Subject: Overhead robot track for welding branch pipes

Hello,

We weld short branch stubs into thin-walled steel pipe, from inside the stub, and want to take this off the floor. Please design an overhead linear track with a six-axis robot arm hanging upside down from its carriage, complete with welding torch. We need 60 systems a year and aim to pay no more than 19,000 euros each, without controller, servo amplifier and welding source, which stand in our cabinet.

The pipe is 105 mm in diameter. Its stubs are 60 mm across, and their rims stand 95 mm above the pipe's axis. It lies 347 mm in front of the beam's centre line, with its underside 847 mm below the faces of our two hangers. These are 1,500 mm apart; we will drill them to suit. The cell leaves 1.8 m of length, and the ceiling takes 32 kg per system.

The carriage should travel at least 800 mm and reach 1.5 m/s. The arm should put its tool flange 480 mm out from its base axis, and carry 3 kg with the centre of mass 50 mm from the flange. It must come back to a taught point within 0.2 mm. Tools fit ISO 9409-1-50-4-M6. Some later tools spin, so the last joint must turn without limit and still give them 24 V at 0.5 A.

There is spatter, grinding dust and the odd splash: the arm must be IP64, but the track may lie open. Supply is 48 V DC, 200 W on average. The arm's cable and the hose pack hang from our balancer.

If power fails, everything must stop and hold by itself. The torch may sink 20 mm at most, and a runaway carriage must not wreck the beam's ends.

Regards,
Production engineering

## Design

**What the pipe and the ceiling fix**

Could a fixed arm do the job without a track? To serve 800 mm of pipe from the middle it must reach 400 mm along and 347 mm out, which is 530 mm level, and then 306 mm down to a stub's rim: √(530² + 306²) = 612 mm before wrist and torch. On a carriage the shoulder needs only √(347² + 306²) = 462 mm. I settle on links of 243.65 and 213.25 mm, 457 mm together, with 85 mm more to the centre of the last wrist joint.

The beam and carriage take 241.5 mm of the height. The arm's foot then sits 605 mm above the pipe's underside, and the shoulder 453 mm.

I estimate 18 kg on the move: carriage 3, arm 11, payload 3, and cable. The worst static case is the arm stretched out level. The payload then hangs 457 + √(85² + 132²) = 614 mm from the shoulder axis. That is 1.84 kg m, and the links add about 1.87 kg m, so the shoulder holds 36 N m.

**A beam that does not sag**

The simplest beam is one 42 × 63 mm aluminium profile. Its section has about 362,000 mm⁴, so 177 N in the middle of 1,500 mm bends it 177 × 1500³ / (48 × 70,000 × 362,000) = 0.49 mm. This changes as the carriage runs, and is more than twice the repeatability asked for. Two such profiles 147 mm apart have 2 × 863 mm² × 73.5² = 9.3 million mm⁴, and bend about 0.02 mm plus the give of the joints. So I make a truss: an upper chord of 1,575 mm that spans the hangers, a lower one of 1,150 mm that carries the guide, and 20 laser-cut struts, 3 mm thick, at 45 degrees. Milled node blocks join them with M4 screws, so nothing is welded or straightened.

The guide is two hardened 12 mm shafts, 61 mm apart, pressed into strips in the lower chord's side slots. Four 42 mm rollers run on them, two on eccentric pins that set a preload of 1,000 N. Their grooves touch the shaft at ±35 degrees, so a flank lifts only at 1,000 × tan 35° = 700 N of vertical load. The stretched arm gives 36 / (2 × 0.061) + 177 / 4 = 340 N a roller, and the links' sideways offset some 50 N more. With the arm stretched out, a full-force stop can lift one, so the arm has to be drawn in for fast travel.

**Moving 18 kg at 1.5 m/s**

A 16 mm ball screw with 20 mm lead would have to turn at 4,500 rpm, and over 1.1 m it whirls at about 1,500. I take a toothed belt, AT5 and 20 mm wide. It returns through the lower chord's cavity, where it costs no height. The 32-tooth pulley moves it 160 mm a turn. With a 10:1 planetary gearbox the motor runs at 1,500 / 160 × 10 × 60 = 5,625 rpm, of 6,000 allowed. Its 0.32 N m gives 3.2 / 0.0255 = 126 N at the belt, 116 N after losses, and 340 N at peak. At three times its rated current the motor puts 3 × 3.2 = 9.6 N m through the gearbox, before losses. That stays under the gearbox's 14 and the coupling's 12.5 N m.

At 340 N the carriage stops from full speed in 60 mm. Limit switches trip 110 mm before each end stop. If drive and brake both fail, ½ × 18 × 1.5² = 20 J arrives at an end, where a bought shock absorber takes 30 J.

**Six joints from three modules**

Ordinary planetary gears are cheaper, but 5 arc minutes of play at 614 mm is 0.9 mm at the tool. Strain wave gears have practically none. All joints use 100:1 sets, with frameless motors and crossed roller bearings.

One module size throughout would save drawings. But the large size's gear, motor and bearing weigh 537 g against the small one's 175 g. Three of them in the wrist add 1.1 kg half a metre out, or 5 N m, and the shoulder has 1 N m to spare. So there are three sizes:

- Large, for base and shoulder: 37 N m rated, 56 at peak. The shoulder needs 36.
- Medium, for the elbow: 19 rated, 28 at peak. It needs 17.5.
- Small, for the three wrists: 5.4 rated, 12 at peak. Wrist 1 needs 5.4.

The links are 6061 tubes, 65 and 50 mm across, bonded and dowelled to turned end rings. At the large brake's slip torque of 84 N m the upper tube sees 84,000 × 32.5 / 240,000 = 11 MPa at its 2.5 mm ends, or some 34 at a dowel hole, of 240 at yield, so stiffness sets its diameter.

Each brake is a star wheel held between bronze washers on the rotor shaft by one to three disc springs. When power goes, a spring pushes a 5 mm bolt between its six arms. The clutch is meant to slip before the gear is overloaded. The price is free travel: up to 60 degrees of rotor, 0.6 degrees at the joint.

The wires run through an 8 mm steel tube in each hollow shaft. Only four pass from joint to joint, 48 V and a CAN pair, because each module has its own drive board under its lid. The last joint turns endlessly, so a capsule slip ring carries the four wires on, and a board in the tool flange makes 24 V at 0.6 A. Lip seals, foam gaskets under the lids and rubber bands over the joint screws keep dust and splashes out.

**Making sixty a year**

The price aim rules out most tooling. The elbow module needs 60 housings a year. A die at an assumed 25,000 euros, spread over 300 parts in five years, adds 83 euros to each. I sand-cast the six T-shaped housings and the elbow in A356 on cores, with 3.5 mm housing walls, and machine them only where other parts fit. Lids and caps are printed in PA12 for the same reason. Chords, shaft strips, carriage plate and roller housings are extruded sections, sawn and drilled. This needs dies and minimum lots, but leaves little milling. The parts that centre the gears are turned, because their seats must run true. The brakes' plates and washers are laser-cut.

**Building and servicing**

The truss is screwed together first, then strips and shafts go in. The carriage is built on the bench and run on over the shafts' ends before the pulley housings close them. The belt is threaded, clamped in two blocks on the carriage and drawn tight by screws. Each joint drive is a cartridge, built on the bench and locked in its housing by a dowel and a threaded ring. The arm then grows from the base outward.

Three screws open a lid and give access to the drive board. A port in the coupling block reaches the motor coupling's clamp screw.

**Check against the brief**

- Length 1.8 m: met, 1,577 mm with the end cap.
- Mass 32 kg: not shown, as 27.3 kg with the torch and 30 kg with a 3 kg tool in its place are estimates. The parts have to be weighed.
- Hangers and pipe position: met, at 605 + 241.5 = 846.5 mm. The hangers' slot nuts aren't in the model yet, and must be sized for 30 kg, 36 N m and an absorber's push along the beam, at least 28 / 0.014 = 2,000 N.
- Welding inside the stub: not shown. Neck and nozzle reach 67 mm down, and the seam lies 95 − 44 = 51 mm below the rim. The path round it is still to be worked out.
- Travel 800 mm: met, 934 mm between the absorbers' rods. Beyond the limit switches, outside the middle 740 mm or so, the carriage only creeps.
- Speed 1.5 m/s: met, inside that middle part and with the arm drawn in. Stretched out, a full-force stop at 340 / 18 = 19 m/s² would load the base joint with 3.7 × 19 = 70 N m, over its 56.
- Reach 480 mm: met, 542 mm to the last wrist joint with the arm straight.
- Payload 3 kg at 50 mm: not shown. On estimated masses the shoulder needs 36 of 37 N m, the elbow 17.5 of 19 and wrist 1 all its 5.4, so wrist 1 needs a stronger gear or lighter parts beyond it. At 100 mm I allow 2 kg.
- Repeatability 0.2 mm: to be tested, once the truss's twist under the arm's 36 N m is worked out.
- Tool face, endless last joint, 24 V at 0.5 A: met, with 0.6 A.
- IP64 for the arm: to be tested. The PA12 lids must be tried against spatter, or covered. The track lies open.
- 48 V: met. 200 W average: to be tested. Base, shoulder and elbow at full rating, with wrists and tool held to 2.5 A, would draw 3.9 + 3.9 + 2 + 2.5 = 12.3 A from a 10 A supply, so the controller must not ask for that.
- Stop and hold without power: to be tested. The servo's brake gives 0.35 × 10 / 0.0255 = 137 N, so from full speed it needs 20 / 137 = 0.15 m, and near an end the absorber takes the rest. The joint brakes' slip torques rest on an assumed friction.
- Sinking 20 mm: to be tested. At the torch's tip, free travel at shoulder, elbow and wrist 1 adds up to (727 + 483 + 270) × 0.0105 = 16 mm with the arm stretched out; the bolts' drop time and clutch slip come on top. They have 4 mm; if that is too little, the star wheels need more arms.
- Runaway carriage: not shown. Driven on at 6,000 rpm it brings ½ × 18 × 1.6² + 340 × 0.014 = 28 J, too near 30 J for an estimated mass. It needs a larger absorber, and a sum for its block's screws.
- Price: not costed; it needs quotes. Sand castings, printed covers, three shared modules and sawn profiles serve it.

Two more weak spots remain. The arm's joints have no hard stops, so only the controller keeps the arm off the truss. Stops must be added, or the buyer asked for safe axis limits in the controller. And the load's inertia is about 20 times the servo rotor's, which will need careful tuning.

design.py (build123d, millimetres) builds the pieces and their assembly, and ends with product, the parts list, where each made piece names the folder of its shop programs. Its other words: bodies: what moves as one, the first standing still; joins: how the copies of a body hold; joints: a tree, each at 0 in the pose drawn; after: joints that move first; stops: copies that meet at the end of a range; couples: gears, screws, belts and cables; followers: pushed along until they touch; order: each copy with the way it comes from, and how far; show: about six seconds of the product at work; stands: false if it is held, hung or bolted down; mounted: what a wall, door or bench holds; yearly: how many are made in a year; spec: the ratings, loads, sizes and flows of such a product; drives: what moves each axis; tools: tool points with their payload; unit: two parts of one bought reducer or screw; harnesses: wires and cables with their ends, holds and runs, cut to length; tolerances: datums, sizes and fits that matter, by piece. Part 1 of 4:

FILE: design.py
"""Overhead truss track with a belt-driven carriage and an inverted six-axis welding cobot."""
import math
from dataclasses import dataclass

from build123d import *


# ---------------------------------------------------------------- screws
PITCH = {2.5: 0.45, 3: 0.5, 4: 0.7, 5: 0.8, 6: 1, 8: 1.25, 12: 1.75}
CLEAR = {2.5: 2.9, 3: 3.4, 4: 4.5, 5: 5.5, 6: 6.6}
CAP_HEAD = {2.5: 4.5, 3: 5.5, 4: 7, 5: 8.5, 6: 10}
HEX_KEY = {2.5: 2, 3: 2.5, 4: 3, 5: 4, 6: 5}
SUNK_HEAD = 2.24  # ISO 10642, in diameters
EDGE = 0.3  # break on the cut edges that a hand meets
UP, DOWN = (Align.CENTER, Align.CENTER, Align.MIN), (Align.CENTER, Align.CENTER, Align.MAX)

# ---------------------------------------------------------------- truss
GRID = 21  # pitch of the profiles' slots
CHORD_W, CHORD_H, CHORD_R = 2 * GRID, 3 * GRID, 2
UPPER_L, LOWER_L, TRUSS_GAP = 1575, 1150, 4 * GRID
SLOT_W, SLOT_LIP, SLOT_ROOM, SLOT_DEPTH = 5, 1.8, 11, 6.3  # T-slot for series 5 slot nuts
CORE_M, CORE_THREAD = 4, 14  # core bores at tapping size
CAVITY = [(3.2, 29.5), (3.2, 26.5), (6.3, 23.4), (6.3, 16.8), (12.9, 16.8), (16, 13.7), (19, 13.7), (19, 7.3), (16, 7.3), (12.9, 4.2), (6.3, 4.2)]  # a quarter of it
CAP_T, CAP_PLUG = 2, 8
RIB_R, RIB_PROUD = 1, 0.35  # crush ribs on the printed plugs
BAYS, BAY_PITCH, FIRST_BAY, FOOT_GAP = 5, 267, -539, 14
STRUT_FOOT, STRUT_T, STRUT_SCREW = 24, 3, (12.5, 5)  # the struts lean at 45 degrees
NODE_H, NODE_W, NODE_SCREW, NODE_SEAT, NODE_POCKET, NODE_THREAD = 17, CHORD_W - 2 * STRUT_T, 6, 3, 7.4, 8.5
NODE_GROOVES, NODE_GROOVE_DEPTH = (((-4.6, 4.6), 2.5, 16), ((-16, 16), 1.5, 16), ((0,), 1.5, 26)), 2  # places, width and length; the last is the middle seam

# ---------------------------------------------------------------- guide and carriage
BASE_Z, CARRIAGE_X = 605, 2  # the arm's mounting face, above the underside of the work
PLATE_L, PLATE_W, PLATE_T = 8 * GRID, 8 * GRID - 2 * CAP_T, GRID
PLATE_CELLS, PLATE_CELL_H = ((0, 10), (20.5, 7), (66.5, 17)), 13  # place and width of the hollows
RAIL_D, RAIL_Y, RAIL_Z = 12, 30.5, BASE_Z + 2 * GRID
LOWER_Z = RAIL_Z + GRID
UPPER_Z = LOWER_Z + CHORD_H + TRUSS_GAP
STRIP_W, STRIP_REACH = 14.6, 10.7
STRIP_SLIT, STRIP_FOOT, STRIP_WEB = 2, 4, 1.2
STRIP_PLAY = 0.3  # as much as strip and slot stray together; adhesive fills it
STRIP_GRIP = 0.2  # more than the extruded seat strays, so that its jaws are always spread
ROLLER_D, ROLLER_W, ROLLER_BORE, ROLLER_X, ROLLER_Y = 42, 19, 12, 52, 55.5
UNIT_L, UNIT_H, UNIT_IN, UNIT_OUT, UNIT_ROOM, UNIT_BACK = 162, 2 * GRID, -28.5, 28.5, 22, 22  # roller housing, from the rollers' axes
UNIT_SCREWS, UNIT_DOWELS, UNIT_DOWEL_DEPTH = [(-38, 15.5), (38, 15.5), (-11, -17.5), (11, -17.5)], [(-38, -17.5), (38, -17.5)], 6.5
UNIT_SLOT = (1.2, 3.5, 8)  # lip, depth and width of the cover slots in its back
ARCH_R, ARCH_ANGLE = 6.5, 35  # the rollers' gothic arch touches the shaft on both flanks
COVER_T, COVER_SCREWS, FELT_T, FELT_PRESS = 3, [(-12, 16), (-12, -16), (25, 0)], 4, 0.5
PIN_HEAD, PIN_JOURNAL, PIN_TOP, PIN_NUT_Z, PIN_THROW, NUT_POCKET = 18, 10, 18, -16.5, 0.5, 20
PLUG_D, PLUG_PLAY, PLUG_RIB, PRY_NOTCH = 23, 0.2, 0.15, (2.5, 3)  # the plugs hold by four ribbed pads alone, and a blade lifts them at a notch
PLATE_SINK, FOOT_THREAD, DOWEL_DEPTH, COVER_THREAD = 8, 15, 8, 6.5  # depths of the holes in plate and roller housing

# ---------------------------------------------------------------- belt drive
BELT_PITCH, BELT_W, BELT_BACK, BELT_TOOTH = 5, 20, 1.5, 1.2  # AT5
PULLEY_TEETH, PULLEY_D, PULLEY_W, PULLEY_BORE, SET_SCREW_L = 32, 49.7, 28, 18, 8
PULLEY_GAP, PULLEY_FLANK, PULLEY_TIP = 2.8, 25, 0.4  # AT5 groove: its floor, its flanks' angle and the teeth's tip radius
HEAD_IN, HEAD_OUT, HEAD_H, HEAD_WALL = 40, 38, 73, 8  # pulley housing, from the pulley's axis
HEAD_POCKET, HEAD_POCKET_R, BELT_SLOT = (29, 64), 8.5, (27, 6.5)
HEAD_RECESS, HEAD_HOLES, HEAD_PLUG, HEAD_TOP_PLUG, HEAD_THREAD = 28, 28, (34, 17), (33, -17.5), 4
PULLEY_X, PULLEY_Z = LOWER_L / 2 + HEAD_IN, RAIL_Z + 10
PULLEY_BEARING, BEARING_FLANGE, PULLEY_SEAT = (17, 23, 4), (24.5, 0.8), 15.5  # F6703 and its shoulder on the shaft
HEAD_RECESS_DEPTH = CHORD_W / 2 - PULLEY_SEAT - PULLEY_BEARING[2] + BEARING_FLANGE[1]
AXLE_END, AXLE_BORE, STUB_D, STUB_END, KEY, KEY_L, KEY_DEPTH = 22, 12, 10, 43, 3, 20, 1.8
BLOCK, BLOCK_L, BLOCK_ROOM, BLOCK_WALL, BLOCK_SCREWS, BLOCK_SINK = 60, 53, 44, 7, (50, 30), 4.2
PORT_D, PORT_SEAT, PORT_WAY, PORT_AT = 12, 6, 10, (-11, 35)  # reaches the coupling's clamp screw
GEARBOX_D, GEARBOX_ROUND, GEARBOX_L, GEARBOX_PILOT, GEARBOX_PCD, GEARBOX_RATIO = 40, 32, 52, 26, 34, 10
SERVO, SERVO_L, SERVO_FLANGE, SERVO_NOTCH, SERVO_PCD, SERVO_PILOT, SERVO_SHAFT = 42, 95, 5, 8.5, 46, 30, 8
SERVO_PLUG = (6, SERVO / 2 + 5.5, SERVO_L + 4)
SERVO_RIB, PLUG_BOX, PRY_SLOT, PRY_SLOT_AT, GREASE_PLUG_Z = (1.5, 1), (22, 14, 24), (4, 1.5, 1.5), 9, 22
CLIP, CLIP_WAY, SERVO_CABLES = (26, 10, 10.5), (7.5, 4.5), {1: 6.9, -1: 5}  # holds the servo's cables under the coupling block
COUPLING_D, COUPLING_L, COUPLING_AT = 30, 32, 8
TENSION_L, TENSION_W, TENSION_H, TENSION_X, TENSION_TRAVEL = 32, 51, 9.5, 60, 10
CLAMP_W, CLAMP_ROOM, CLAMP_T, CLAMP_SCREWS, CLAMP_SINK, CLAMP_TEETH, CLAMP_GROOVE = 34, 34.4, 3.3, (20, 28), 1.3, 6, 3.7
DRAW_Y, DRAW_Z, ANCHOR_L, ANCHOR_Y, ANCHOR_GAP, ANCHOR_FLOOR = 21.3, 5, 10, 15.5, 24, 3.5
ANCHOR_X = TENSION_X - TENSION_L / 2 - TENSION_TRAVEL - ANCHOR_L / 2
BELT_Z = PULLEY_Z - PULLEY_D / 2 - BELT_BACK - BASE_Z - PLATE_T  # the belt's back, above the plate
ABSORBER_M, ABSORBER_L, ABSORBER_STROKE, ABSORBER_ROD, ABSORBER_NOSE, ABSORBER_NUT = 14, 78, 14, 4, 10, (17, 5)  # M14 x 1.5; its nose is the end stop
MOUNT, MOUNT_X, MOUNT_Z, MOUNT_SCREW = (16, 24, 36), 23, 6, 12.5  # its block, behind the pulley housing
STROKE = LOWER_L / 2 - ABSORBER_NOSE - UNIT_L / 2 - COVER_T  # each way from the middle

# ---------------------------------------------------------------- arm
D1, SHOULDER_OFFSET, A2, ELBOW_OFFSET, A3, D4, D5, D6 = 151.9, 119.8, 243.65, 97, 213.25, 112.35, 85.35, 81.9
SWING, UPPER_ANGLE, FORE_ANGLE, WRIST_ANGLE, BASE_CLOCK = -1.5, 12, 125.5, -32, 33.5
RATIO = 100
ELBOW_RANGE = [FORE_ANGLE - UPPER_ANGLE + fold for fold in (-158, 158)]  # the drive could turn 360 each way, but beyond this the wrist meets the shoulder
SEAM_GAP, COLLAR, COLLAR_EDGE = 0.8, 1.2, 0.25  # running gap, the output flange's rim that shows beside it, and the break on that rim
SEAM = SEAM_GAP + COLLAR
BAND_T, BAND_WALL, HEAD_SINK = 0.8, 1.2, 0.15
TIGHT, PRESS, SLIP, BOND = 0.08, 0.02, 0.04, 0.06  # on a diameter: pressed where one side springs, pressed, sliding, glued
CLOSE, RETAINED = 0.01, 0.02  # the seats that centre a gear: dry, and with retaining compound
CAST_WALL, ELBOW_WALL, CROSS_SLEEVE, CAST_STOCK = 3.5, 5.5, 2.5, 1.5  # wrist 1's sleeve is thinner, to clear its drive board
LID_SLANT, LID_WALL, LID_BEAD, LID_GAP = 10, 2, 8.7, 0.8
GASKET_T, GASKET_ROOM, FOOT_GASKET, LID_WASHER = 3, 2, 96, (2.6, 5, 0.5)  # closed-cell foam, squeezed by a third
GASKET_SEAT = LID_GAP - GASKET_ROOM
LUG_ANGLES, LUG_W, LUG_H, LUG_FACE, STANDOFF, LONG_STANDOFF, LID_GRIP = (60, 180, 300), 8, 7.5, 6.5, 5, 8, 8.5
BOARD_T, SENSOR_T, BOARD_HOLE, TIE_HOLE, TIE_EDGE, SOCKET_EDGE = 1.6, 1, 2.7, 3, 3.5, 4.8
TIES = {"branch": (0, -8), "tube": (240, -1)}  # on the drive board: the flat, and the place along it
SOCKETS = {"branch": (0, 1.5), "tube": (240, 8.5), "motor": (120, 3), "brake": (120, -8), "encoder": (240, -8.5)}
SENSOR_R, SENSOR_SOCKET, TOOL_SOCKETS = 11.2, 19.5, (-10, 11)
RING_L, RING_THREAD, SEAL_W, RING_SLOT, RING_SLOT_DEPTH = 5.5, 3.9, 3, 3, 1.2  # threaded ring that clamps the drive
TUBE_D, TUBE_BORE, SHAFT_BORE, SHAFT_END = 8, 7, 10, 14  # wire tube and rotor shaft
TUBE_BEARING, TUBE_BEARING_DEPTH, BUSH = (8, 12, 3.5), 22, (9, 3.5, 15, 1)  # MR128 in the rotor shaft; the bush at the wires' way out, with its flange
REAR_BEARING, REAR_T, REAR_BOSS, LIP = (15, 24, 5), 3.5, 27, 0.8  # 6802
PRELOAD_WASHER, PRELOAD_H, SPRUNG = (23.6, 19.6, 0.4), 0.8, 0.2  # its wave washer; springs are drawn this far into what they press
HUB_T, HUB_RECESS, FLANGE_POCKET, SPACER_LEDGE, SHAFT_FLAT = 5.5, 1.5, 4, 2, 0.6
STACK_R, STACK_OUT, POST_ANGLE, REAR_ANGLE, LEAD_R, LEAD_ANGLE, LEAD_SLOT, LEAD_NOTCH, LEAD_TOP = 21.5, 24, 30, 90, 21.5, 120, 7, 16, 6  # brake and encoder stack
STAR_R, STAR_HUB, STAR_ARMS, STAR_ARM, STAR_T, STAR_Z, FRICTION_T = 18.8, 12, 6, (5.6, 2.6), 1.5, 1.1, 0.8
BRAKE_DISC, BRAKE_DISC_N = (23.7, 14.3, 0.4, 0.15), 80  # disc spring: outside, bore, thickness, height of the cone as fitted
BRAKE_R, BRAKE_PIN, SOLENOID_D, SOLENOID_L, SOLENOID_M = 20, (5, 9), 10, 10, 8  # the solenoid's nose is M8 x 0.5
CLIP_T, CLIP_GROOVE, SHIELD_Z, SHIELD_T, SHIELD_HOLE, SENSOR_Z = 1, 1.1, 3, 3, 30, 9  # above the rear flange
MAGNET_D, MAGNET_BORE, MAGNET_T, MAGNET_GAP = 29, 12, 1.5, 1.3  # from the board, which leaves 0.4 over each sensor
MOTOR_MAGNET_Z, OUTPUT_MAGNET_Z = SENSOR_Z - MAGNET_GAP - MAGNET_T, SENSOR_Z + SENSOR_T + MAGNET_GAP
TUBE_END, THROAT_FOOT, THROAT_Z, THROAT_D, POST_RELIEF = 11.5, 8.2, 13.3, 14, (4, 1.2)  # the encoder hub is the wire tube's throat


@dataclass
class JointSize:
    """One size of joint module. z runs from the housing's output face to the lid, x along its branch."""
    name: str
    r: float  # barrel
    centre: float  # output face to the branch's axis
    branch: float  # barrel's axis to the branch's mouth
    blend: float
    lid: tuple  # lugs, from the branch's axis; standoff over the drive board; middle of the slanted rim, and top; the lid's lap
    screws: tuple  # round the mouth: thread, length, count, distance from the face, band's width
    cross: tuple  # crossed roller bearing: bore, outside, width
    spline: tuple  # circular spline: outside, width, bolt circle, screws, their length
    cup: tuple  # flexspline: pitch diameter, length, boss, its thickness, its bore, bolt circle, screws, thread, their length
    hub: tuple  # output flange's screws: circle, count, thread
    motor: tuple  # outside, stack, end winding, bare rim, stator's bore, air gap, rotor's bore
    front: tuple  # front bearing: bore, outside, width
    discs: int  # the brake's disc springs, nested

    def __post_init__(self):
        self.lug, self.post, self.rim, self.top, self.skirt = self.lid
        self.board = self.lug + STANDOFF
        self.ahead = self.rim + self.r * math.tan(math.radians(LID_SLANT)) + 0.5
        self.mouth_r = self.r - 1
        self.spigot_r = self.mouth_r - 4
        self.band = self.screws[4]
        self.spigot_l = self.band - 0.4
        self.bore_r = max(self.cross[1], self.spline[0] + 3) / 2
        self.thread = 2 * self.bore_r + 2  # fine thread of the clamp ring, pitch 1
        self.neck_r = self.cross[0] / 2 + 2
        self.can_r = self.bore_r - 1.5
        self.lug_r, self.flat = self.r - 7.5, self.r - 8.5
        self.rear_r = self.motor[0] / 2 + 2.5
        self.plug_d = max(self.front[0] - 1, TUBE_BEARING[1] + 3)  # the wave generator's bore
        self.heads_r = (self.cup[5] + CAP_HEAD[self.cup[7]] + 1.5) / 2  # room for the cup screws' heads
        self.z_cross = RING_L + self.cross[2]
        self.z_hub = RING_L + 1.5
        self.z_cup = max(self.z_cross + 1, self.z_hub + HUB_T)
        self.z_gear = self.z_cup + self.cup[1]
        self.z_skirt, self.z_lock, self.z_seat, self.z_sleeve = self.z_gear - 4, self.z_gear + 4.5, self.z_gear + 9, self.z_gear + 13
        self.z_tube, self.z_shaft = self.z_hub - FLANGE_POCKET + 0.3, self.z_gear - self.spline[1] + 0.3
        self.z_web = self.z_gear + LIP + self.front[2]
        self.z_stack = self.z_web + 0.7 + self.motor[2]
        self.z_can = self.z_stack + self.motor[1] + self.motor[2] + 0.8
        self.z_rear = self.z_can + REAR_T
        self.z_bearing = self.z_rear - LIP - PRELOAD_H - REAR_BEARING[2]
        self.clip_z = STAR_Z + STAR_T + FRICTION_T + self.discs * BRAKE_DISC[2] + BRAKE_DISC[3]


LARGE = JointSize("Large", 42, 62, SHOULDER_OFFSET - 62 - SEAM, 9, (31, LONG_STANDOFF, 40, 64, 6.7), (3, 8, 12, 4.2, 8.3), (60, 76, 8), (70, 7.5, 62, 12, 12),
                  (50.8, 28.8, 32, 3, 16, 24, 8, 5, 16), (49, 8, 4), (60, 10, 4.5, 1.8, 43, 0.6, 33), (20, 32, 7), 3)
MEDIUM = JointSize("Medium", 35.5, 56.5, 46.5, 6, (30, STANDOFF, 37, 56, 4.5), (3, 8, 8, 4.2, 8), (50, 61, 5), (60, 6.5, 54, 12, 12),
                   (43.2, 27.9, 27.2, 3, 11, 19, 6, 5, 12), (39, 6, 4), (50, 8, 4, 1.6, 35, 0.6, 26), (17, 26, 5), 2)
SMALL = JointSize("Small", 31, 43.5, D5 - 43.5 - SEAM, 5, (27, STANDOFF, 33.5, 52, 4), (2.5, 8, 8, 3.5, 7.4), (40, 51, 5), (50, 4.5, 44, 6, 10),
                  (35.6, 11, 23, 3, 11, 17, 6, 3, 10), (31, 6, 3), (40, 8, 3.6, 1.5, 25.5, 0.4, 17), (15, 24, 5), 1)
LOCK_PIN, LOCK_DEPTH, FLANGE_GRIP, FLANGE_RIM, SPLINE_THREAD, REAR_THREAD, LUG_THREAD = (6, 10), 5, 7, 5.5, 6.5, 5.5, 5.3

BASE_R, BASE_RIM, BASE_CONE, BASE_L, BASE_BORE = 64, 19, 76, D1 - LARGE.centre - SEAM, 34
BASE_PCD, BASE_SEAT, DOWEL, FACET_DEPTH, SOCKET_Z = 110, 12, 5, 3.5, 10  # four M6 and two dowels on the 110 circle
LAND_R, LAND_D, LAND_Z, BASE_BLEND = 59.5, 8, 25.5, 25
EARTH_M, EARTH_SEAT, EARTH_THREAD, EARTH_ANGLE, EARTH_X = 5, 12, 9, 202, -562  # bonding points on the base and the lower chord
EARTH_WASHER, EARTH_LUG = (5.3, 10, 1.2), (1, 6, 17)  # the lug's palm, barrel and length
INLET_M, INLET_SEAT, INLET_THREAD, OUTLET_M, OUTLET_SEAT, OUTLET_THREAD = 12, 17, 10, 8, 10, 6  # M12 x 1 and M8 x 0.5 sockets
ELBOW_UP, ELBOW_OUT = ELBOW_OFFSET - MEDIUM.centre - SEAM, 41.5
CROSS_CENTRE, CROSS_MOUTH = D4 - SHOULDER_OFFSET + ELBOW_OFFSET - SMALL.branch - SEAM, 42  # wrist 1's housing
UPPER_TUBE, FORE_TUBE, TUBE_WALL, TUBE_LAP = 65, 50, 3, 18
SHOULDER_FLARE, ELBOW_FLARE, FORE_FLARE = 15, 10, 7
LINK_PIN, LINK_PIN_Z, LINK_PIN_START = (4, 8), 6.5, {"Large": -90, "Medium": 0, "Small": -45}  # two dowels, a quarter turn apart, at the back of each ring
LINK_PIN_WAY = LINK_PIN[1] + 2
UPPER_TUBE_L = A2 - LARGE.branch - MEDIUM.branch - SHOULDER_FLARE - ELBOW_FLARE
FORE_TUBE_L = A3 - ELBOW_OUT - CROSS_MOUTH - 2 * FORE_FLARE
TOOL_L, TOOL_ROOM, TOOL_SOCKET_Z, TOOL_BOARD_R, TOOL_POSTS, POST_THREAD = D6 - SMALL.centre - SEAM, 22, 13.3, 21, 9, 4.5
TOOL_D, TOOL_PCD, TOOL_RECESS, TOOL_RECESS_DEPTH, TOOL_THREAD, TOOL_PIN, TOOL_PIN_DEPTH = 63, 50, 31.5, 7.5, 8.5, 6, 7  # ISO 9409-1-50-4-M6
ADAPTER_D, ADAPTER_T, ADAPTER_EDGE, ADAPTER_SPIGOT, ADAPTER_SINK, ADAPTER_PIN, TORCH_M = 66, 9, 2, 4, 4, 5.5, 12
TORCH_STUD, TORCH_KEY, TORCH_KEY_R, TORCH_NUT_ROOM, TORCH_NUT_Z, TORCH_DISC = 13.5, 4, 5.8, 26, 3.5, (25, 12.2, 1.5, 0.15)
NECK_D, NECK_START, NECK_STRAIGHT, NECK_R, NECK_BEND, NECK_TIP, NOZZLE_L = 7, 77, 9, 48, 45, 12, 22
PIPE_D, PIPE_Y, PIPE_ENDS, PIPE_STUB_D, PIPE_STUB_H, PIPE_STUBS, PIPE_WELD = 105, -347, (-380, 1077), 60, 95, (104, 558), 4  # the work


# ================================================================ sketches and holes that recur
def outline(points, plane=Plane.XY):
    """A closed sketch through corners (u, v); a third number chamfers that corner."""
    corners = []
    for before, here, after in zip(points[-1:] + points, points, points[1:] + points[:1]):
        at = Vector(here[:2])
        corners += [at + (Vector(p[:2]) - at).normalized() * here[2] for p in (before, after)] if len(here) > 2 else [at]
    with BuildSketch() as sketch:
        with BuildLine():
            Polyline(*corners, close=True)
        make_face()
    return plane * sketch.sketch


def turned(points, mode=Mode.ADD):
    """Revolves a half section of corners (r, z) about z."""
    revolve(outline(points, Plane.XZ), Axis.Z, mode=mode)


def bore(d, depth):
    Cylinder(d / 2, depth, align=DOWN, mode=Mode.SUBTRACT)


def tapped(m, depth):
    """A blind thread, with its core drilled two pitches deeper."""
    bore(m, depth)
    bore(m - PITCH[m], depth + 2 * PITCH[m])


def countersunk(m, depth, sink=0.0):
    top = SUNK_HEAD * m / 2 + sink + 0.2
    with Locations((0, 0, 0.2)):
        bore(CLEAR[m], depth + 0.2)
        Cone(CLEAR[m] / 2, top, top - CLEAR[m] / 2, align=DOWN, mode=Mode.SUBTRACT)


def crush_ribs(points, length, taper=RIB_R / 2):
    """Tapered ribs along z, on a plug's sides."""
    with Locations(points):
        Cone(RIB_R, RIB_R - taper, length, align=UP)


def rib_points(width, height, x=0.0, proud=RIB_PROUD):
    """The middles of a plug's four sides."""
    u, v = (size / 2 + proud - RIB_R for size in (width, height))
    return [(x + u, 0), (x, v), (x - u, 0), (x, -v)]


def facing(at, way):
    """A place whose z points the given way."""
    return Plane(at, z_dir=way).location


def circle_of(r, count, z=0.0, start=0.0, flip=False):
    """Places on a bolt circle, facing up or down."""
    return [Rot(0, 0, start + 360 * k / count) * Pos(r, 0, z) * Rot(180 * flip, 0, 0) for k in range(count)]


def radial(j, r, z):
    """Places of the screws round a module's mouth, facing outward."""
    return [place * Rot(0, 90, 0) for place in circle_of(r, j.screws[2], z, 180 / j.screws[2])]


def corners_of(size):
    return [(u * size[0] / 2, v * size[1] / 2) for u, v in ((-1, -1), (1, -1), (1, 1), (-1, 1))]


def t_slot():
    """A T-slot that opens toward +x from the origin."""
    half = [(1, SLOT_W / 2), (-SLOT_LIP, SLOT_W / 2), (-SLOT_LIP, SLOT_ROOM / 2), (-2 * SLOT_LIP, SLOT_ROOM / 2), (-SLOT_DEPTH, 2.9)]
    return outline(half + [(u, -v) for u, v in reversed(half)])


# ================================================================ truss
CORES = [(y * GRID / 2, z * GRID) for z in (-1, 0, 1) for y in (-1, 1)]
HEAD_SCREWS = [(y, z + LOWER_Z - PULLEY_Z) for y, z in CORES[:4]]


def chord_cavity():
    right = CAVITY + [(y, -z) for y, z in reversed(CAVITY)]
    return outline(right + [(-y, z) for y, z in reversed(right)])


def chord_section():
    cavity, slot = chord_cavity(), t_slot()
    with BuildSketch() as section:
        RectangleRounded(CHORD_W, CHORD_H, CHORD_R)
        add(cavity, mode=Mode.SUBTRACT)
        sides = [Rot(0, 0, turn) * Pos(CHORD_W / 2, k * GRID) for turn in (0, 180) for k in (-1, 0, 1)]
        tops = [Rot(0, 0, turn) * Pos(CHORD_H / 2, k * GRID / 2) for turn in (90, 270) for k in (-1, 1)]
        with Locations(sides + tops):
            add(slot, mode=Mode.SUBTRACT)
        with Locations(CORES):
            Circle((CORE_M - PITCH[CORE_M]) / 2, mode=Mode.SUBTRACT)
    return section.sketch


def make_upper_chord():
    with BuildPart() as chord:
        Box(UPPER_L, CHORD_W, CHORD_H)
        chamfer(chord.faces().sort_by(Axis.X)[-1].edges(), EDGE)  # the end that has no cap
        extrude(Plane.YZ * chord_section(), UPPER_L / 2, both=True, mode=Mode.INTERSECT)
    return chord.part


def make_lower_chord():
    with BuildPart() as chord:
        extrude(Plane.YZ * chord_section(), LOWER_L / 2, both=True)
        with Locations([facing((end * LOWER_L / 2, y, z), (end, 0, 0)) for end in (-1, 1) for y, z in CORES[:4]]):
            bore(CORE_M, CORE_THREAD)
    return chord.part


def make_chord_cap():
    cavity = chord_cavity()
    with BuildPart() as cap:
        with BuildSketch():
            RectangleRounded(CHORD_W, CHORD_H, CHORD_R)
        extrude(amount=-CAP_T)
        chamfer(cap.faces().sort_by(Axis.Z)[0].edges(), 0.5)
        with BuildSketch():  # hollow plug, tight in the cavity
            for grow, mode in ((TIGHT / 2, Mode.ADD), (-1.5, Mode.SUBTRACT)):
                offset(cavity, grow, kind=Kind.INTERSECTION, mode=mode)
        extrude(amount=CAP_PLUG)
        chamfer(cap.faces().sort_by(Axis.Z)[-1].outer_wire().edges(), 0.5)
        crush_ribs(corners_of((2 * (CAVITY[2][0] + RIB_PROUD - RIB_R), 2 * GRID)), CAP_PLUG - 1)
    return cap.part


STRUT_HOLES = [STRUT_SCREW, (STRUT_FOOT + TRUSS_GAP - STRUT_SCREW[0], TRUSS_GAP - STRUT_SCREW[1])]


def make_strut():
    with BuildPart() as strut:
        extrude(outline([(0, 0, 1), (STRUT_FOOT, 0), (STRUT_FOOT + TRUSS_GAP, TRUSS_GAP, 1), (TRUSS_GAP, TRUSS_GAP)]), STRUT_T, dir=(0, 0, 1))
        with Locations(STRUT_HOLES):
            Hole(CLEAR[4] / 2)
    return strut.part


NODE_OUTLINE = [(0, 0, 1), (STRUT_FOOT, 0), (STRUT_FOOT + NODE_H, NODE_H, 1), (NODE_H, NODE_H)]
NODE_FACE = Plane((NODE_H / 2, 0, NODE_H / 2), x_dir=(1, 0, 1), z_dir=(-1, 0, 1))


def make_node_block():
    with BuildPart() as block:
        extrude(outline(NODE_OUTLINE, Plane.XZ), NODE_W / 2, both=True)
        with BuildSketch(NODE_FACE):  # ribbed face
            for places, width, length in NODE_GROOVES:
                with Locations([(0, y) for y in places]):
                    SlotOverall(length, width)
        extrude(amount=-NODE_GROOVE_DEPTH, mode=Mode.SUBTRACT)
        with Locations([(NODE_SCREW, y * GRID / 2, NODE_SEAT) for y in (-1, 1)]):
            bore(CLEAR[4], NODE_SEAT)
            Cylinder(NODE_POCKET / 2, NODE_H, align=UP, mode=Mode.SUBTRACT)
        with Locations([facing((STRUT_SCREW[0], y * NODE_W / 2, STRUT_SCREW[1]), (0, y, 0)) for y in (-1, 1)]):
            tapped(4, NODE_THREAD)
    return block.part


# ================================================================ guide and carriage
def strip_section():
    neck, hook = (SLOT_W - STRIP_PLAY) / 2, -SLOT_LIP - STRIP_PLAY
    half = [(STRIP_REACH, STRIP_W / 2, 0.4), (0, STRIP_W / 2), (0, neck), (hook, neck), (hook, 4), (-STRIP_FOOT, 4, 0.5)]
    body = outline(half + [(u, -v, *c) for u, v, *c in reversed(half)])
    with BuildSketch() as section:
        add(body)
        with Locations((RAIL_Y - CHORD_W / 2, 0)):  # the shaft spreads the two jaws
            Circle((RAIL_D - STRIP_GRIP) / 2, mode=Mode.SUBTRACT)
        with Locations((STRIP_WEB - STRIP_FOOT + RAIL_D / 2, 0)):
            SlotOverall(RAIL_D, STRIP_SLIT, mode=Mode.SUBTRACT)
    return section.sketch


def make_shaft_strip():
    with BuildPart() as strip:
        extrude(Plane.YZ * strip_section(), LOWER_L / 2, both=True)
    return strip.part


def plate_section():
    slot = t_slot()
    with BuildSketch() as section:
        RectangleRounded(PLATE_L, PLATE_T, CHORD_R)
        with PolarLocations(PLATE_L / 2, 2):
            add(slot, mode=Mode.SUBTRACT)
        for x, width in PLATE_CELLS:
            with Locations((x, 0), (-x, 0)):
                RectangleRounded(width, PLATE_CELL_H, 2, mode=Mode.SUBTRACT)
    return section.sketch


PLATE_SCREWS, PLATE_DOWELS = ([(side * x, side * (ROLLER_Y + y)) for side in (-1, 1) for x, y in places] for places in (UNIT_SCREWS, UNIT_DOWELS))
ANCHOR_SCREWS = corners_of((2 * ANCHOR_X, 2 * ANCHOR_Y))
NUT_PORTS = [(-ROLLER_X, ROLLER_Y), (ROLLER_X, ROLLER_Y)]


def make_carriage_plate():
    with BuildPart() as plate:
        extrude(Plane.XZ * plate_section(), PLATE_W / 2, both=True)
        for m, places in ((5, PLATE_SCREWS), (4, ANCHOR_SCREWS)):
            with Locations([facing((x, y, -PLATE_T / 2), (0, 0, -1)) for x, y in places]):
                bore(CLEAR[m], PLATE_T)
                bore(2 * m, PLATE_SINK)
        with Locations(circle_of(BASE_PCD / 2, 4, -PLATE_T / 2, BASE_CLOCK, flip=True)):  # the arm's foot: 4 x M6 and 2 x 5 H7
            tapped(6, FOOT_THREAD)
        with Locations(circle_of(BASE_PCD / 2, 2, -PLATE_T / 2, BASE_CLOCK - 45, flip=True)):
            bore(DOWEL, DOWEL_DEPTH)
        with Locations(PLATE_DOWELS):  # they square the roller housings and take the rollers' preload
            Hole(DOWEL / 2)
        with Locations(NUT_PORTS):  # a socket spanner reaches the eccentric pins' nuts
            Hole(NUT_POCKET / 2)
    return plate.part


def roller_housing_section():
    with BuildSketch() as section:
        RectangleRounded(UNIT_OUT - UNIT_IN, UNIT_H, CHORD_R)
        with Locations((UNIT_IN, 0)):
            RectangleRounded(2 * (UNIT_BACK - UNIT_IN), UNIT_ROOM, 1, mode=Mode.SUBTRACT)
        with Locations((UNIT_OUT, GRID / 2), (UNIT_OUT, -GRID / 2)):
            lip, depth, width = UNIT_SLOT
            Rectangle(2 * depth, SLOT_W, mode=Mode.SUBTRACT)
            with Locations((-(lip + depth) / 2, 0)):
                RectangleRounded(depth - lip, width, 0.8, mode=Mode.SUBTRACT)
        with Locations((-GRID / 4, UNIT_H / 2), (3 * GRID / 4, UNIT_H / 2)):  # marking grooves
            Circle(0.6, mode=Mode.SUBTRACT)
    return section.sketch


def make_roller_housing():
    with BuildPart() as housing:
        extrude(Plane.YZ * roller_housing_section(), UNIT_L / 2, both=True)
        with Locations((-ROLLER_X, 0, UNIT_H / 2), (ROLLER_X, 0, UNIT_H / 2)):
            bore(PLUG_D, UNIT_H / 2 - PIN_TOP)
            bore(PIN_HEAD, UNIT_H / 2)
            bore(PIN_JOURNAL, UNIT_H)
        with Locations((-ROLLER_X, 0, PIN_NUT_Z), (ROLLER_X, 0, PIN_NUT_Z)):
            bore(NUT_POCKET, UNIT_H)
        with Locations([(x, y, 0) for x, y in UNIT_SCREWS]):
            bore(5, UNIT_H)
        with Locations([facing((x, y, -UNIT_H / 2), (0, 0, -1)) for x, y in UNIT_DOWELS]):
            bore(DOWEL, UNIT_DOWEL_DEPTH)
        with Locations([facing((end * UNIT_L / 2, y, z), (end, 0, 0)) for end in (-1, 1) for y, z in COVER_SCREWS]):
            tapped(3, COVER_THREAD)
    return housing.part


def make_end_cover():
    with BuildPart() as cover:
        with BuildSketch():
            RectangleRounded(UNIT_OUT - UNIT_IN, UNIT_H, CHORD_R)
            with Locations((UNIT_IN, 0)):
                SlotCenterToCenter(2 * (RAIL_Y - ROLLER_Y - UNIT_IN), STRIP_W + 2, mode=Mode.SUBTRACT)
            with Locations(COVER_SCREWS):
                Circle(CLEAR[3] / 2, mode=Mode.SUBTRACT)
        extrude(amount=COVER_T)
    return cover.part


def make_wiper():  # oiled felt on the shaft
    with BuildPart() as felt:
        with BuildSketch():
            with Locations((10, 0)):
                Rectangle(14, UNIT_ROOM - 1)
            Circle(RAIL_D / 2 - FELT_PRESS, mode=Mode.SUBTRACT)
        extrude(amount=FELT_T)
    return felt.part


def make_plate_cap():
    with BuildPart() as cap:
        with BuildSketch():
            with Locations((PLATE_L / 4 + 0.1, 0)):
                RectangleRounded(PLATE_L / 2 - 0.2, PLATE_T, 1.5)
        extrude(amount=-CAP_T)
        chamfer(cap.faces().sort_by(Axis.Z)[0].edges(), 0.5)
        with BuildSketch():  # hollow plugs
            for x, width in PLATE_CELLS[1:]:
                with Locations((x, 0)):
                    RectangleRounded(width + TIGHT, PLATE_CELL_H + TIGHT, 2 + TIGHT / 2)
                    RectangleRounded(width - 3, PLATE_CELL_H - 3, 1, mode=Mode.SUBTRACT)
        extrude(amount=CAP_PLUG)
        chamfer([e for face in cap.faces().group_by(Axis.Z)[-1] for e in face.outer_wire().edges()], 0.5)
        crush_ribs([point for x, width in PLATE_CELLS[1:] for point in rib_points(width, PLATE_CELL_H, x)], CAP_PLUG - 1)
    return cap.part


def make_plug(d, length):
    with BuildPart() as plug:
        turned([(0, 0), ((d + TIGHT) / 2, 0), ((d + TIGHT) / 2, length, 0.4), (d / 2 - 2, length), (d / 2 - 2, 1.5), (0, 1.5)])
        with BuildSketch():  # relief between the pads
            Circle(d)
            Circle((d - PLUG_PLAY) / 2, mode=Mode.SUBTRACT)
            with PolarLocations(d / 2, 4):
                Rectangle(d, d / 6, mode=Mode.SUBTRACT)
        extrude(amount=length, mode=Mode.SUBTRACT)
        crush_ribs(rib_points(d, d, proud=PLUG_RIB), length - 0.5, 1.5 * PLUG_RIB)
        with PolarLocations(d / 2, 1, 45):
            Box(2 * PRY_NOTCH[0], PRY_NOTCH[1], length, align=UP, mode=Mode.SUBTRACT)
    return plug.part


PIN_SLOT, PIN_TIP, PIN_SHOULDER, PIN_RELIEF = (2.5, 2), -20.8, -14.5, 6.2


def make_roller_pin(throw=0.0):  # with a throw, it is turned until the rollers are preloaded with 1000 N, and locked by its nut
    head, journal = (PIN_HEAD - SLIP) / 2, (PIN_JOURNAL - SLIP) / 2
    with BuildPart() as pin:
        turned([(0, PIN_TIP), (4, PIN_TIP, 0.8), (4, PIN_NUT_Z), (PIN_RELIEF / 2, PIN_NUT_Z), (PIN_RELIEF / 2, PIN_SHOULDER), (journal, PIN_SHOULDER, 0.4), (journal, ROLLER_W / 2),
                (head, ROLLER_W / 2, 0.5), (head, PIN_TOP, 0.5), (0, PIN_TOP)])
        with Locations((throw, 0, ROLLER_W / 2)):
            Cylinder((ROLLER_BORE - PRESS) / 2, ROLLER_W - 0.5, align=DOWN)
        with Locations((0, 0, PIN_TOP)):
            Box(2 * PIN_HEAD, *PIN_SLOT, align=DOWN, mode=Mode.SUBTRACT)
    return pin.part


def make_roller(ring):
    w = ROLLER_W / 2
    with BuildPart() as roller:
        if ring == "inner":
            turned([(ROLLER_BORE / 2, -w), (9.5, -w), (9.5, -6), (12, -6, 1.5), (12, 6, 1.5), (9.5, 6), (9.5, w), (ROLLER_BORE / 2, w)])
        else:
            turned([(10.5, -w), (ROLLER_D / 2, -w, 0.6), (ROLLER_D / 2, w, 0.6), (10.5, w), (10.5, 6.05), (12.05, 6.05), (12.05, -6.05), (10.5, -6.05)])
            with BuildSketch(Plane.XZ):
                for angle, mode in ((ARCH_ANGLE, Mode.ADD), (-ARCH_ANGLE, Mode.INTERSECT)):
                    with Locations(Pos(ROLLER_Y - RAIL_Y, 0) * Rot(0, 0, angle) * Pos(ARCH_R - RAIL_D / 2, 0)):
                        Circle(ARCH_R, mode=mode)
            revolve(axis=Axis.Z, mode=Mode.SUBTRACT)
    return roller.part


def make_tension_block():
    with BuildPart() as block:
        Box(TENSION_L, TENSION_W, TENSION_H, align=UP)
        with Locations((0, 0, BELT_Z)):
            Box(TENSION_L, CLAMP_ROOM, TENSION_H, align=UP, mode=Mode.SUBTRACT)
        with Locations([facing((x, y, 0), (0, 0, -1)) for x, y in corners_of(CLAMP_SCREWS)]):
            countersunk(3, TENSION_H, CLAMP_SINK)
        with Locations([facing((TENSION_L / 2, y, DRAW_Z), (1, 0, 0)) for y in (-DRAW_Y, DRAW_Y)]):
            bore(CLEAR[4], TENSION_L)
    return block.part


def make_clamp_plate():
    with BuildPart() as plate:
        Box(TENSION_L, CLAMP_W, CLAMP_T, align=UP)
        with BuildSketch():  # the belt's teeth lie in these
            with GridLocations(BELT_PITCH, 0, CLAMP_TEETH, 1):
                SlotCenterToCenter(BELT_W, CLAMP_GROOVE, rotation=90)
        extrude(amount=BELT_TOOTH, mode=Mode.SUBTRACT)
        with Locations(corners_of(CLAMP_SCREWS)):
            Hole(3 / 2)
    return plate.part


def make_belt_anchor():
    with BuildPart() as anchor:
        Box(ANCHOR_L, TENSION_W, TENSION_H, align=UP)
        with Locations((0, 0, ANCHOR_FLOOR)):
            Box(ANCHOR_L, ANCHOR_GAP, TENSION_H, align=UP, mode=Mode.SUBTRACT)
        with Locations((0, -ANCHOR_Y), (0, ANCHOR_Y)):
            Hole(4 / 2)
        with Locations([facing((ANCHOR_L / 2, y, DRAW_Z), (1, 0, 0)) for y in (-DRAW_Y, DRAW_Y)]):
            bore(4, ANCHOR_L)
    return anchor.part


MOUNT_SCREWS = [facing((0, MOUNT[1] / 2, z), (0, 1, 0)) for z in (-MOUNT_SCREW, MOUNT_SCREW)]


def make_absorber_block():
    with BuildPart() as block:
        Box(*MOUNT)
        with Locations(facing((MOUNT[0] / 2, 0, 0), (1, 0, 0))):
            bore(ABSORBER_M, MOUNT[0])
        with Locations(MOUNT_SCREWS):
            bore(CLEAR[5], MOUNT[1])
    return block.part


def make_absorber():
    r, rod = ABSORBER_M / 2, ABSORBER_ROD / 2 + 0.05
    with BuildPart() as body:
        turned([(0, -ABSORBER_L), (r, -ABSORBER_L, 1), (r, -3, 0.8), (r - 1, -3), (r - 1, 0), (rod, 0), (rod, -2 * ABSORBER_STROKE - 1), (0, -2 * ABSORBER_STROKE - 1)])
    return body.part


# ================================================================ belt drive
HEAD_TOP_PLUGS = [Pos(end * HEAD_TOP_PLUG[0], HEAD_TOP_PLUG[1], HEAD_H / 2) for end in (-1, 1)]


def make_pulley_housing(driven=False):
    rear = 1 if driven else -1
    with BuildPart() as housing:
        with BuildSketch(Plane.YZ.offset(-HEAD_OUT)):
            RectangleRounded(CHORD_W, HEAD_H, 1)
        extrude(amount=HEAD_OUT + HEAD_IN)
        chamfer(housing.faces().filter_by(Axis.X).edges(), EDGE)
        with BuildSketch(Plane.YZ.offset(-HEAD_OUT)):
            RectangleRounded(*HEAD_POCKET, HEAD_POCKET_R)
        extrude(amount=HEAD_OUT + HEAD_IN - HEAD_WALL, mode=Mode.SUBTRACT)
        with BuildSketch(Plane.YZ):
            with Locations((0, PULLEY_D / 2), (0, -PULLEY_D / 2)):
                SlotOverall(*BELT_SLOT)
            with Locations(HEAD_SCREWS):
                Circle(CLEAR[CORE_M] / 2)
        extrude(amount=HEAD_IN, mode=Mode.SUBTRACT)
        with Locations([facing((0, y * CHORD_W / 2, 0), (0, y, 0)) for y in (-1, 1)]):
            bore(HEAD_RECESS, HEAD_RECESS_DEPTH)
            bore(PULLEY_BEARING[1], CHORD_W / 2)
        if driven:
            with Locations([facing((x, -CHORD_W / 2, z), (0, -1, 0)) for x, z in corners_of(BLOCK_SCREWS)]):
                bore(4, CHORD_W / 2)
            with Locations(HEAD_TOP_PLUGS):
                tapped(3, HEAD_THREAD)
        with Locations([facing((MOUNT_X, rear * CHORD_W / 2, MOUNT_Z + z), (0, rear, 0)) for z in (-MOUNT_SCREW, MOUNT_SCREW)]):
            bore(5, CHORD_W / 2)
        with Locations([facing((x, CHORD_W / 2, z), (0, 1, 0)) for x, z in corners_of((2 * HEAD_HOLES,) * 2) + [HEAD_PLUG]]):
            tapped(3, HEAD_THREAD)
    return housing.part


def make_pulley_cover():
    with BuildPart() as cover:
        with BuildSketch():
            RectangleRounded(CHORD_W, HEAD_H, 1)
        extrude(amount=-COVER_T)
        chamfer(cover.faces().sort_by(Axis.Z)[0].edges(), 0.6)
        with BuildSketch(Plane.XY.offset(-COVER_T)):
            with GridLocations(GRID, 0, 2, 1):
                SlotOverall(2 * GRID + 2, 4, rotation=90)
        extrude(amount=1.8, mode=Mode.SUBTRACT)
        with BuildSketch():  # collar, tight in the pocket
            RectangleRounded(HEAD_POCKET[0] + TIGHT, HEAD_POCKET[1] + TIGHT, HEAD_POCKET_R + TIGHT / 2)
            RectangleRounded(HEAD_POCKET[0] - 4, HEAD_POCKET[1] - 4, HEAD_POCKET_R - 2, mode=Mode.SUBTRACT)
        extrude(amount=CAP_PLUG)
        chamfer(cover.faces().sort_by(Axis.Z)[-1].outer_wire().edges(), 0.6)
        crush_ribs(rib_points(*HEAD_POCKET), CAP_PLUG - 1)
    return cover.part


def pulley_section():
    r = PULLEY_D / 2
    mouth = PULLEY_GAP / 2 + BELT_TOOTH * math.tan(math.radians(PULLEY_FLANK))
    gap = outline([(r, mouth), (r - BELT_TOOTH, PULLEY_GAP / 2), (r - BELT_TOOTH, -PULLEY_GAP / 2), (r, -mouth)])
    with BuildSketch() as section:
        Circle(r)
        with PolarLocations(0, PULLEY_TEETH):
            add(gap, mode=Mode.SUBTRACT)
        fillet([corner for corner in section.vertices() if Vector(corner).length > r - 0.1], PULLEY_TIP)
    return section.sketch


KEYWAY = PULLEY_BORE / 2 + KEY - KEY_DEPTH + 0.2
SET_SCREW = facing((-PULLEY_BORE / 2 - SET_SCREW_L, 0, 0), (-1, 0, 0))


def make_pulley():
    with BuildPart() as pulley:
        extrude(pulley_section(), PULLEY_W / 2, both=True)
        Hole(PULLEY_BORE / 2)
        chamfer(pulley.edges(Select.LAST).filter_by(GeomType.CIRCLE), 0.5)
        with Locations((KEYWAY / 2, 0)):
            Box(KEYWAY, KEY, PULLEY_W, mode=Mode.SUBTRACT)
        with Locations(SET_SCREW):
            Cylinder(CLEAR[4] / 2, PULLEY_D, align=UP, mode=Mode.SUBTRACT)
            bore(4, SET_SCREW_L + 1)
    return pulley.part


def make_pulley_shaft(driven=False):
    seat, clip = PULLEY_BEARING[0] / 2, PULLEY_SEAT + PULLEY_BEARING[2]
    end = [((PULLEY_BORE - SLIP) / 2, PULLEY_SEAT), (seat, PULLEY_SEAT), (seat, clip), (seat - 0.4, clip), (seat - 0.4, clip + CLIP_GROOVE),
           (seat, clip + CLIP_GROOVE), (seat, AXLE_END, 0.4)]
    far = [(r, -z, *c) for r, z, *c in reversed(end)]
    stub = [(STUB_D / 2, AXLE_END), (STUB_D / 2, STUB_END, 0.5), (0, STUB_END), (0, -AXLE_END)]
    with BuildPart() as shaft:
        turned(far + end + (stub if driven else [(AXLE_BORE / 2, AXLE_END, 0.4), (AXLE_BORE / 2, -AXLE_END, 0.4)]))
        with BuildSketch(Plane.YZ.offset(PULLEY_BORE / 2 - KEY_DEPTH)):
            SlotOverall(KEY_L, KEY, rotation=90)
        extrude(amount=KEY, mode=Mode.SUBTRACT)
    return shaft.part


def make_key():
    with BuildPart() as key:
        with BuildSketch(Plane.YZ.offset(PULLEY_BORE / 2 - KEY_DEPTH)):
            SlotOverall(KEY_L, KEY, rotation=90)
        extrude(amount=KEY)
    return key.part


def make_belt():  # an open length whose two ends lie in the clamps; drawn as a closed loop, and without its teeth
    with BuildPart() as belt:
        with BuildSketch(Plane.XZ):
            SlotCenterToCenter(2 * PULLEY_X, PULLEY_D + 2 * BELT_BACK)
            SlotCenterToCenter(2 * PULLEY_X, PULLEY_D, mode=Mode.SUBTRACT)
        extrude(amount=BELT_W / 2, both=True)
    return belt.part


CLIP_SEAT, CLIP_THREAD = Plane((12, -BLOCK / 2, BLOCK_L / 2), x_dir=(1, 0, 0), z_dir=(0, -1, 0)).location, 6.5


def make_coupling_block():
    with BuildPart() as block:
        with BuildSketch():
            RectangleRounded(BLOCK, BLOCK, 1.5)
        extrude(amount=BLOCK_L)
        chamfer(block.faces().filter_by(Axis.Z).edges(), EDGE)
        Cylinder(BLOCK_ROOM / 2, BLOCK_L - BLOCK_WALL, align=UP, mode=Mode.SUBTRACT)
        with Locations((0, 0, BLOCK_L)):
            bore(GEARBOX_PILOT, BLOCK_WALL)
            with PolarLocations(GEARBOX_PCD / 2, 4, 45):
                bore(CLEAR[4], BLOCK_WALL)
            with Locations(corners_of(BLOCK_SCREWS)):
                bore(CLEAR[4], BLOCK_L)
                bore(CAP_HEAD[4] + 0.5, BLOCK_SINK)
        with Locations(facing((PORT_AT[0], BLOCK / 2, PORT_AT[1]), (0, 1, 0))):
            bore(PORT_D, PORT_SEAT)
            bore(PORT_WAY, BLOCK / 2)
        with Locations(CLIP_SEAT):
            tapped(3, CLIP_THREAD)
    return block.part


def make_coupling():  # drawn in one piece, without slits and spider
    r = COUPLING_D / 2
    with BuildPart() as coupling:
        turned([(STUB_D / 2, 0), (r, 0, 0.5), (r, 11), (r - 1, 11), (r - 1, 21), (r, 21), (r, COUPLING_L, 0.5), (STUB_D / 2, COUPLING_L)])
        with Locations([facing((PORT_AT[0], r, z), (0, 1, 0)) for z in (5, COUPLING_L - 5)]):  # the hubs' clamp screws
            bore(5, 10)
    return coupling.part


def make_gearbox():
    with BuildPart() as case:
        Cylinder(GEARBOX_D / 2, GEARBOX_ROUND, align=UP)
        Cylinder((GEARBOX_PILOT - SLIP) / 2, 2, align=DOWN)
        with BuildSketch(Plane.XY.offset(GEARBOX_ROUND)) as flange:
            Rectangle(SERVO, SERVO)
            chamfer(flange.vertices(), 2)
        extrude(amount=GEARBOX_L - GEARBOX_ROUND)
        with Locations((0, 0, GEARBOX_L)):
            bore(SERVO_PILOT, 3)
            bore(14.1, GEARBOX_L + 2)
            with PolarLocations(SERVO_PCD / 2, 4, 45):
                bore(4, 9)
        with Locations(circle_of(GEARBOX_PCD / 2, 4, 0, 45, flip=True)):
            bore(4, 7)
        with Locations(facing((3, SERVO / 2, GEARBOX_L - 10), (0, 1, 0))):  # plug over the input clamp
            bore(4, 1.5)
        with Locations([place * Rot(0, 90, 0) for place in circle_of(GEARBOX_D / 2, 4, GREASE_PLUG_Z)]):  # socket plugs round the gear stage
            bore(4, 0.6)
            bore(2, 2)
    return case.part


def make_gearbox_output():
    with BuildPart() as shaft:
        turned([(0, -26), (STUB_D / 2, -26, 0.5), (STUB_D / 2, -3), (7, -3), (7, 20), (0, 20)])
    return shaft.part


def make_gearbox_input():
    with BuildPart() as hub:
        turned([(0, 20.5), (7, 20.5), (7, GEARBOX_L - 5), (SERVO_SHAFT / 2, GEARBOX_L - 5), (SERVO_SHAFT / 2, 26), (0, 26)])
    return hub.part

def make_servo():
    with BuildPart() as motor:
        with BuildSketch():
            RectangleRounded(SERVO, SERVO, 3)
            with PolarLocations(SERVO_PCD / 2, 4, 45):
                Circle(CLEAR[4] / 2, mode=Mode.SUBTRACT)
        extrude(amount=SERVO_FLANGE)
        with BuildSketch(Plane.XY.offset(SERVO_FLANGE)) as case:
            Rectangle(SERVO, SERVO)
            with Locations(corners_of((SERVO, SERVO))):
                RectangleRounded(2 * SERVO_NOTCH, 2 * SERVO_NOTCH, 3, mode=Mode.SUBTRACT)
                Rectangle(2 * (SERVO_NOTCH + SERVO_RIB[0]), 2 * SERVO_RIB[0], mode=Mode.SUBTRACT)  # the step along each corner
            chamfer(case.vertices().group_by(Axis.X)[0] + case.vertices().group_by(Axis.X)[-1], SERVO_RIB[1])
        extrude(amount=SERVO_L - SERVO_FLANGE)
        with Locations([Rot(0, 0, turn) * Pos(PRY_SLOT_AT, (SERVO - PRY_SLOT[1]) / 2) for turn in range(0, 360, 90)]):  # pry slots at the flange's seam
            Box(*PRY_SLOT, align=UP, mode=Mode.SUBTRACT)
        Cylinder((SERVO_PILOT - SLIP) / 2, 2.5, align=DOWN)
        with Locations([(x, y, SERVO_L) for x, y in corners_of((SERVO - 5, GRID))]):  # screws of the encoder cap
            bore(5.6, 4)
            with Locations((0, 0, -4)):
                Cylinder(2, 3.5, align=UP)
            bore(1.8, 2)
        with Locations((0, SERVO / 2 + 3, SERVO_L - 15)):  # plug box: power and feedback
            box = Box(*PLUG_BOX, mode=Mode.PRIVATE)
        box = box.fillet(PLUG_BOX[0] / 2 - 1, box.edges().filter_by(Axis.Y).group_by(Axis.Z)[0])
        add(box.fillet(3, box.faces().sort_by(Axis.Y)[-1].edges().sort_by(Axis.Z)[:-1]))
        with Locations([(side * SERVO_PLUG[0], *SERVO_PLUG[1:]) for side in (-1, 1)]):
            Cylinder(4.8, 12, align=DOWN)
            bore(6.6, 3)
            Cylinder(1.5, 3, align=DOWN)
        with Locations((0, 0, SERVO_L - 20)):
            bore(SERVO_SHAFT + 0.1, SERVO_L)
    return motor.part


SWITCH, OVERRUN = (14, 24, 15), 110  # it sees the roller housing this far before the end stop, from 2 above it
SWITCH_X = STROKE + UNIT_L / 2 - OVERRUN


def make_limit_switch():
    with BuildPart() as switch:
        with Locations((0, -7, 0)):
            Box(*SWITCH, align=UP)
        fillet(switch.edges().filter_by(Axis.Z), 1.5)
        Hole(CLEAR[4] / 2)
    return switch.part


SLOT_CLIPS, SLOT_CLIP_PITCH, SLOT_CLIP_WAY = 8, 130, 2


def make_slot_clip():
    half = [(5, 6, 1.5), (5, 0), (SLOT_W / 2 + PRESS, 0), (SLOT_W / 2 + PRESS, -SLOT_LIP), (3.2, -SLOT_LIP), (2, -4)]
    with BuildPart() as clip:
        extrude(outline(half + [(-u, *v) for u, *v in reversed(half)], Plane.YZ), 4, both=True)
        with Locations([facing((4, y, 3), (1, 0, 0)) for y in (-SLOT_CLIP_WAY, SLOT_CLIP_WAY)]):
            bore(3, 8)
    return clip.part


def make_cable_clip():
    with BuildPart() as clip:
        Box(*CLIP, align=UP)
        fillet(clip.edges().filter_by(Axis.Y).group_by(Axis.Z)[-1], 3)
        for side, d in SERVO_CABLES.items():
            with Locations(facing((side * CLIP_WAY[0], CLIP[1] / 2, CLIP_WAY[1]), (0, 1, 0))):
                bore(d, CLIP[1])
        Hole(CLEAR[3] / 2)
    return clip.part


# ================================================================ the arm's castings and skin
def mouth_of(centre, reach):
    """A housing's mouth: z points out of it."""
    return Plane((reach, 0, centre), x_dir=(0, 0, 1), z_dir=(1, 0, 0)).location


def lid_end(j, crosswise=False):
    """Where the two barrels' axes meet: z points to the lid, x along the other barrel."""
    return Plane((0, 0, CROSS_CENTRE), x_dir=(0, 0, -1), z_dir=(-1, 0, 0)).location if crosswise else Pos(0, 0, j.centre)


def rim_of(j, lift=0.0):
    return Pos(0, 0, j.rim) * Rot(0, -LID_SLANT, 0) * Pos(0, 0, lift)


def cut_mouth(j, place):
    """Bore for the neighbour's spigot, rebate for the band, and the ring of countersunk holes under it."""
    with BuildPart(mode=Mode.PRIVATE) as cut:
        turned([(0, 0), (j.spigot_r + 0.4, 0), (j.spigot_r, -0.4), (j.spigot_r, -j.band), (0, -j.band)])
        turned([(j.mouth_r - BAND_T, 0), (j.mouth_r + 4, 0), (j.mouth_r + 4, -j.band), (j.mouth_r - BAND_T, -j.band)])
    add(place * cut.part, mode=Mode.SUBTRACT)
    with Locations([place * hole for hole in radial(j, j.mouth_r - BAND_T, -j.screws[3])]):
        countersunk(j.screws[0], 4, HEAD_SINK)


def tee_skin(j, crosswise=False, stock=0.0):
    """The outside of a housing, with stock on its three ends."""
    behind, side = (CROSS_MOUTH, CROSS_CENTRE) if crosswise else (j.centre, j.branch)
    with BuildPart() as tee:
        with Locations((0, 0, -behind - stock)):
            Cylinder(j.r, behind + j.ahead + 2 * stock, rotation=(0, 0, 180), align=UP)
        with BuildSketch(Plane((0, 0, 0), x_dir=(0, 0, 1), z_dir=(1, 0, 0))):
            Circle(j.mouth_r)
        extrude(amount=side + stock)
        fillet([e for e in tee.edges() if e.geom_type not in (GeomType.LINE, GeomType.CIRCLE)], j.blend)
    return lid_end(j, crosswise) * tee.part


def tee_core(j, crosswise=False, prints=15):
    """The hollow of a housing as cast, with its core prints. It leaves a sleeve round the drive, and three lugs."""
    room, sleeve, throat, far = j.r - CAST_WALL, j.can_r + 0.4 - CAST_STOCK, j.spigot_r - CAST_STOCK, j.ahead + GASKET_SEAT + prints
    centre, reach = (CROSS_CENTRE, CROSS_MOUTH) if crosswise else (j.centre, j.branch)
    lid = lid_end(j, crosswise)
    with BuildPart() as core:
        with Locations(mouth_of(centre, reach + prints)):
            Cylinder(throat, reach + prints, align=DOWN)
        with Locations(lid * Pos(0, 0, far)):
            Cylinder(room, far + (j.r if crosswise else centre - j.z_sleeve), rotation=(0, 0, 120), align=DOWN)
        Cylinder(j.bore_r + CROSS_SLEEVE if crosswise else j.r, j.z_sleeve, rotation=(0, 0, 90), align=UP, mode=Mode.SUBTRACT)
        with Locations((0, 0, -prints)):
            Cylinder(sleeve, prints + j.z_sleeve + 1, align=UP)
        with BuildSketch(Plane(lid * Pos(0, 0, j.lug + 1))):
            with PolarLocations(j.lug_r + LUG_W / 2, 3, LUG_ANGLES[0]):
                SlotCenterToCenter(LUG_W, LUG_W)
        extrude(amount=-LUG_H - 1, mode=Mode.SUBTRACT)
    return core.part


def drive_bore(j):
    """Half section of a housing's bore: thread and relief for the clamp ring, seat of the drive, clearance behind it."""
    r = j.thread / 2
    return [(r, 0), (r, RING_THREAD), (r + 0.1, RING_THREAD), (r + 0.1, RING_L), (j.bore_r + 0.3, RING_L), (j.bore_r, RING_L + 0.3), (j.bore_r, j.z_seat),
            (j.can_r + 0.4, j.z_seat), (j.can_r + 0.4, j.z_sleeve + 5)]


def make_housing(j, crosswise=False):
    """T-shaped housing. Crosswise, for wrist 1, the drive lies in the branch and the lid faces the forearm's way."""
    lid = lid_end(j, crosswise)
    with BuildPart() as housing:
        add(tee_skin(j, crosswise))
        add(tee_core(j, crosswise), mode=Mode.SUBTRACT)
        with Locations(lid * rim_of(j, GASKET_SEAT)):
            Cylinder(j.r + 3, j.top, align=UP, mode=Mode.SUBTRACT)
        turned([(0, 0), *drive_bore(j), (0, j.z_sleeve + 5)], Mode.SUBTRACT)
        cut_mouth(j, mouth_of(CROSS_CENTRE, CROSS_MOUTH) if crosswise else mouth_of(j.centre, j.branch))
        with Locations([lid * place for place in circle_of(j.lug_r, 3, j.lug, LUG_ANGLES[0])]):
            Cylinder(LUG_FACE / 2, 2, align=UP, mode=Mode.SUBTRACT)
            tapped(2.5, LUG_THREAD)
        with Locations(facing((j.r, 0, j.z_lock), (1, 0, 0))):  # for the dowel that keys the drive
            bore(*LOCK_PIN)
    return housing.part
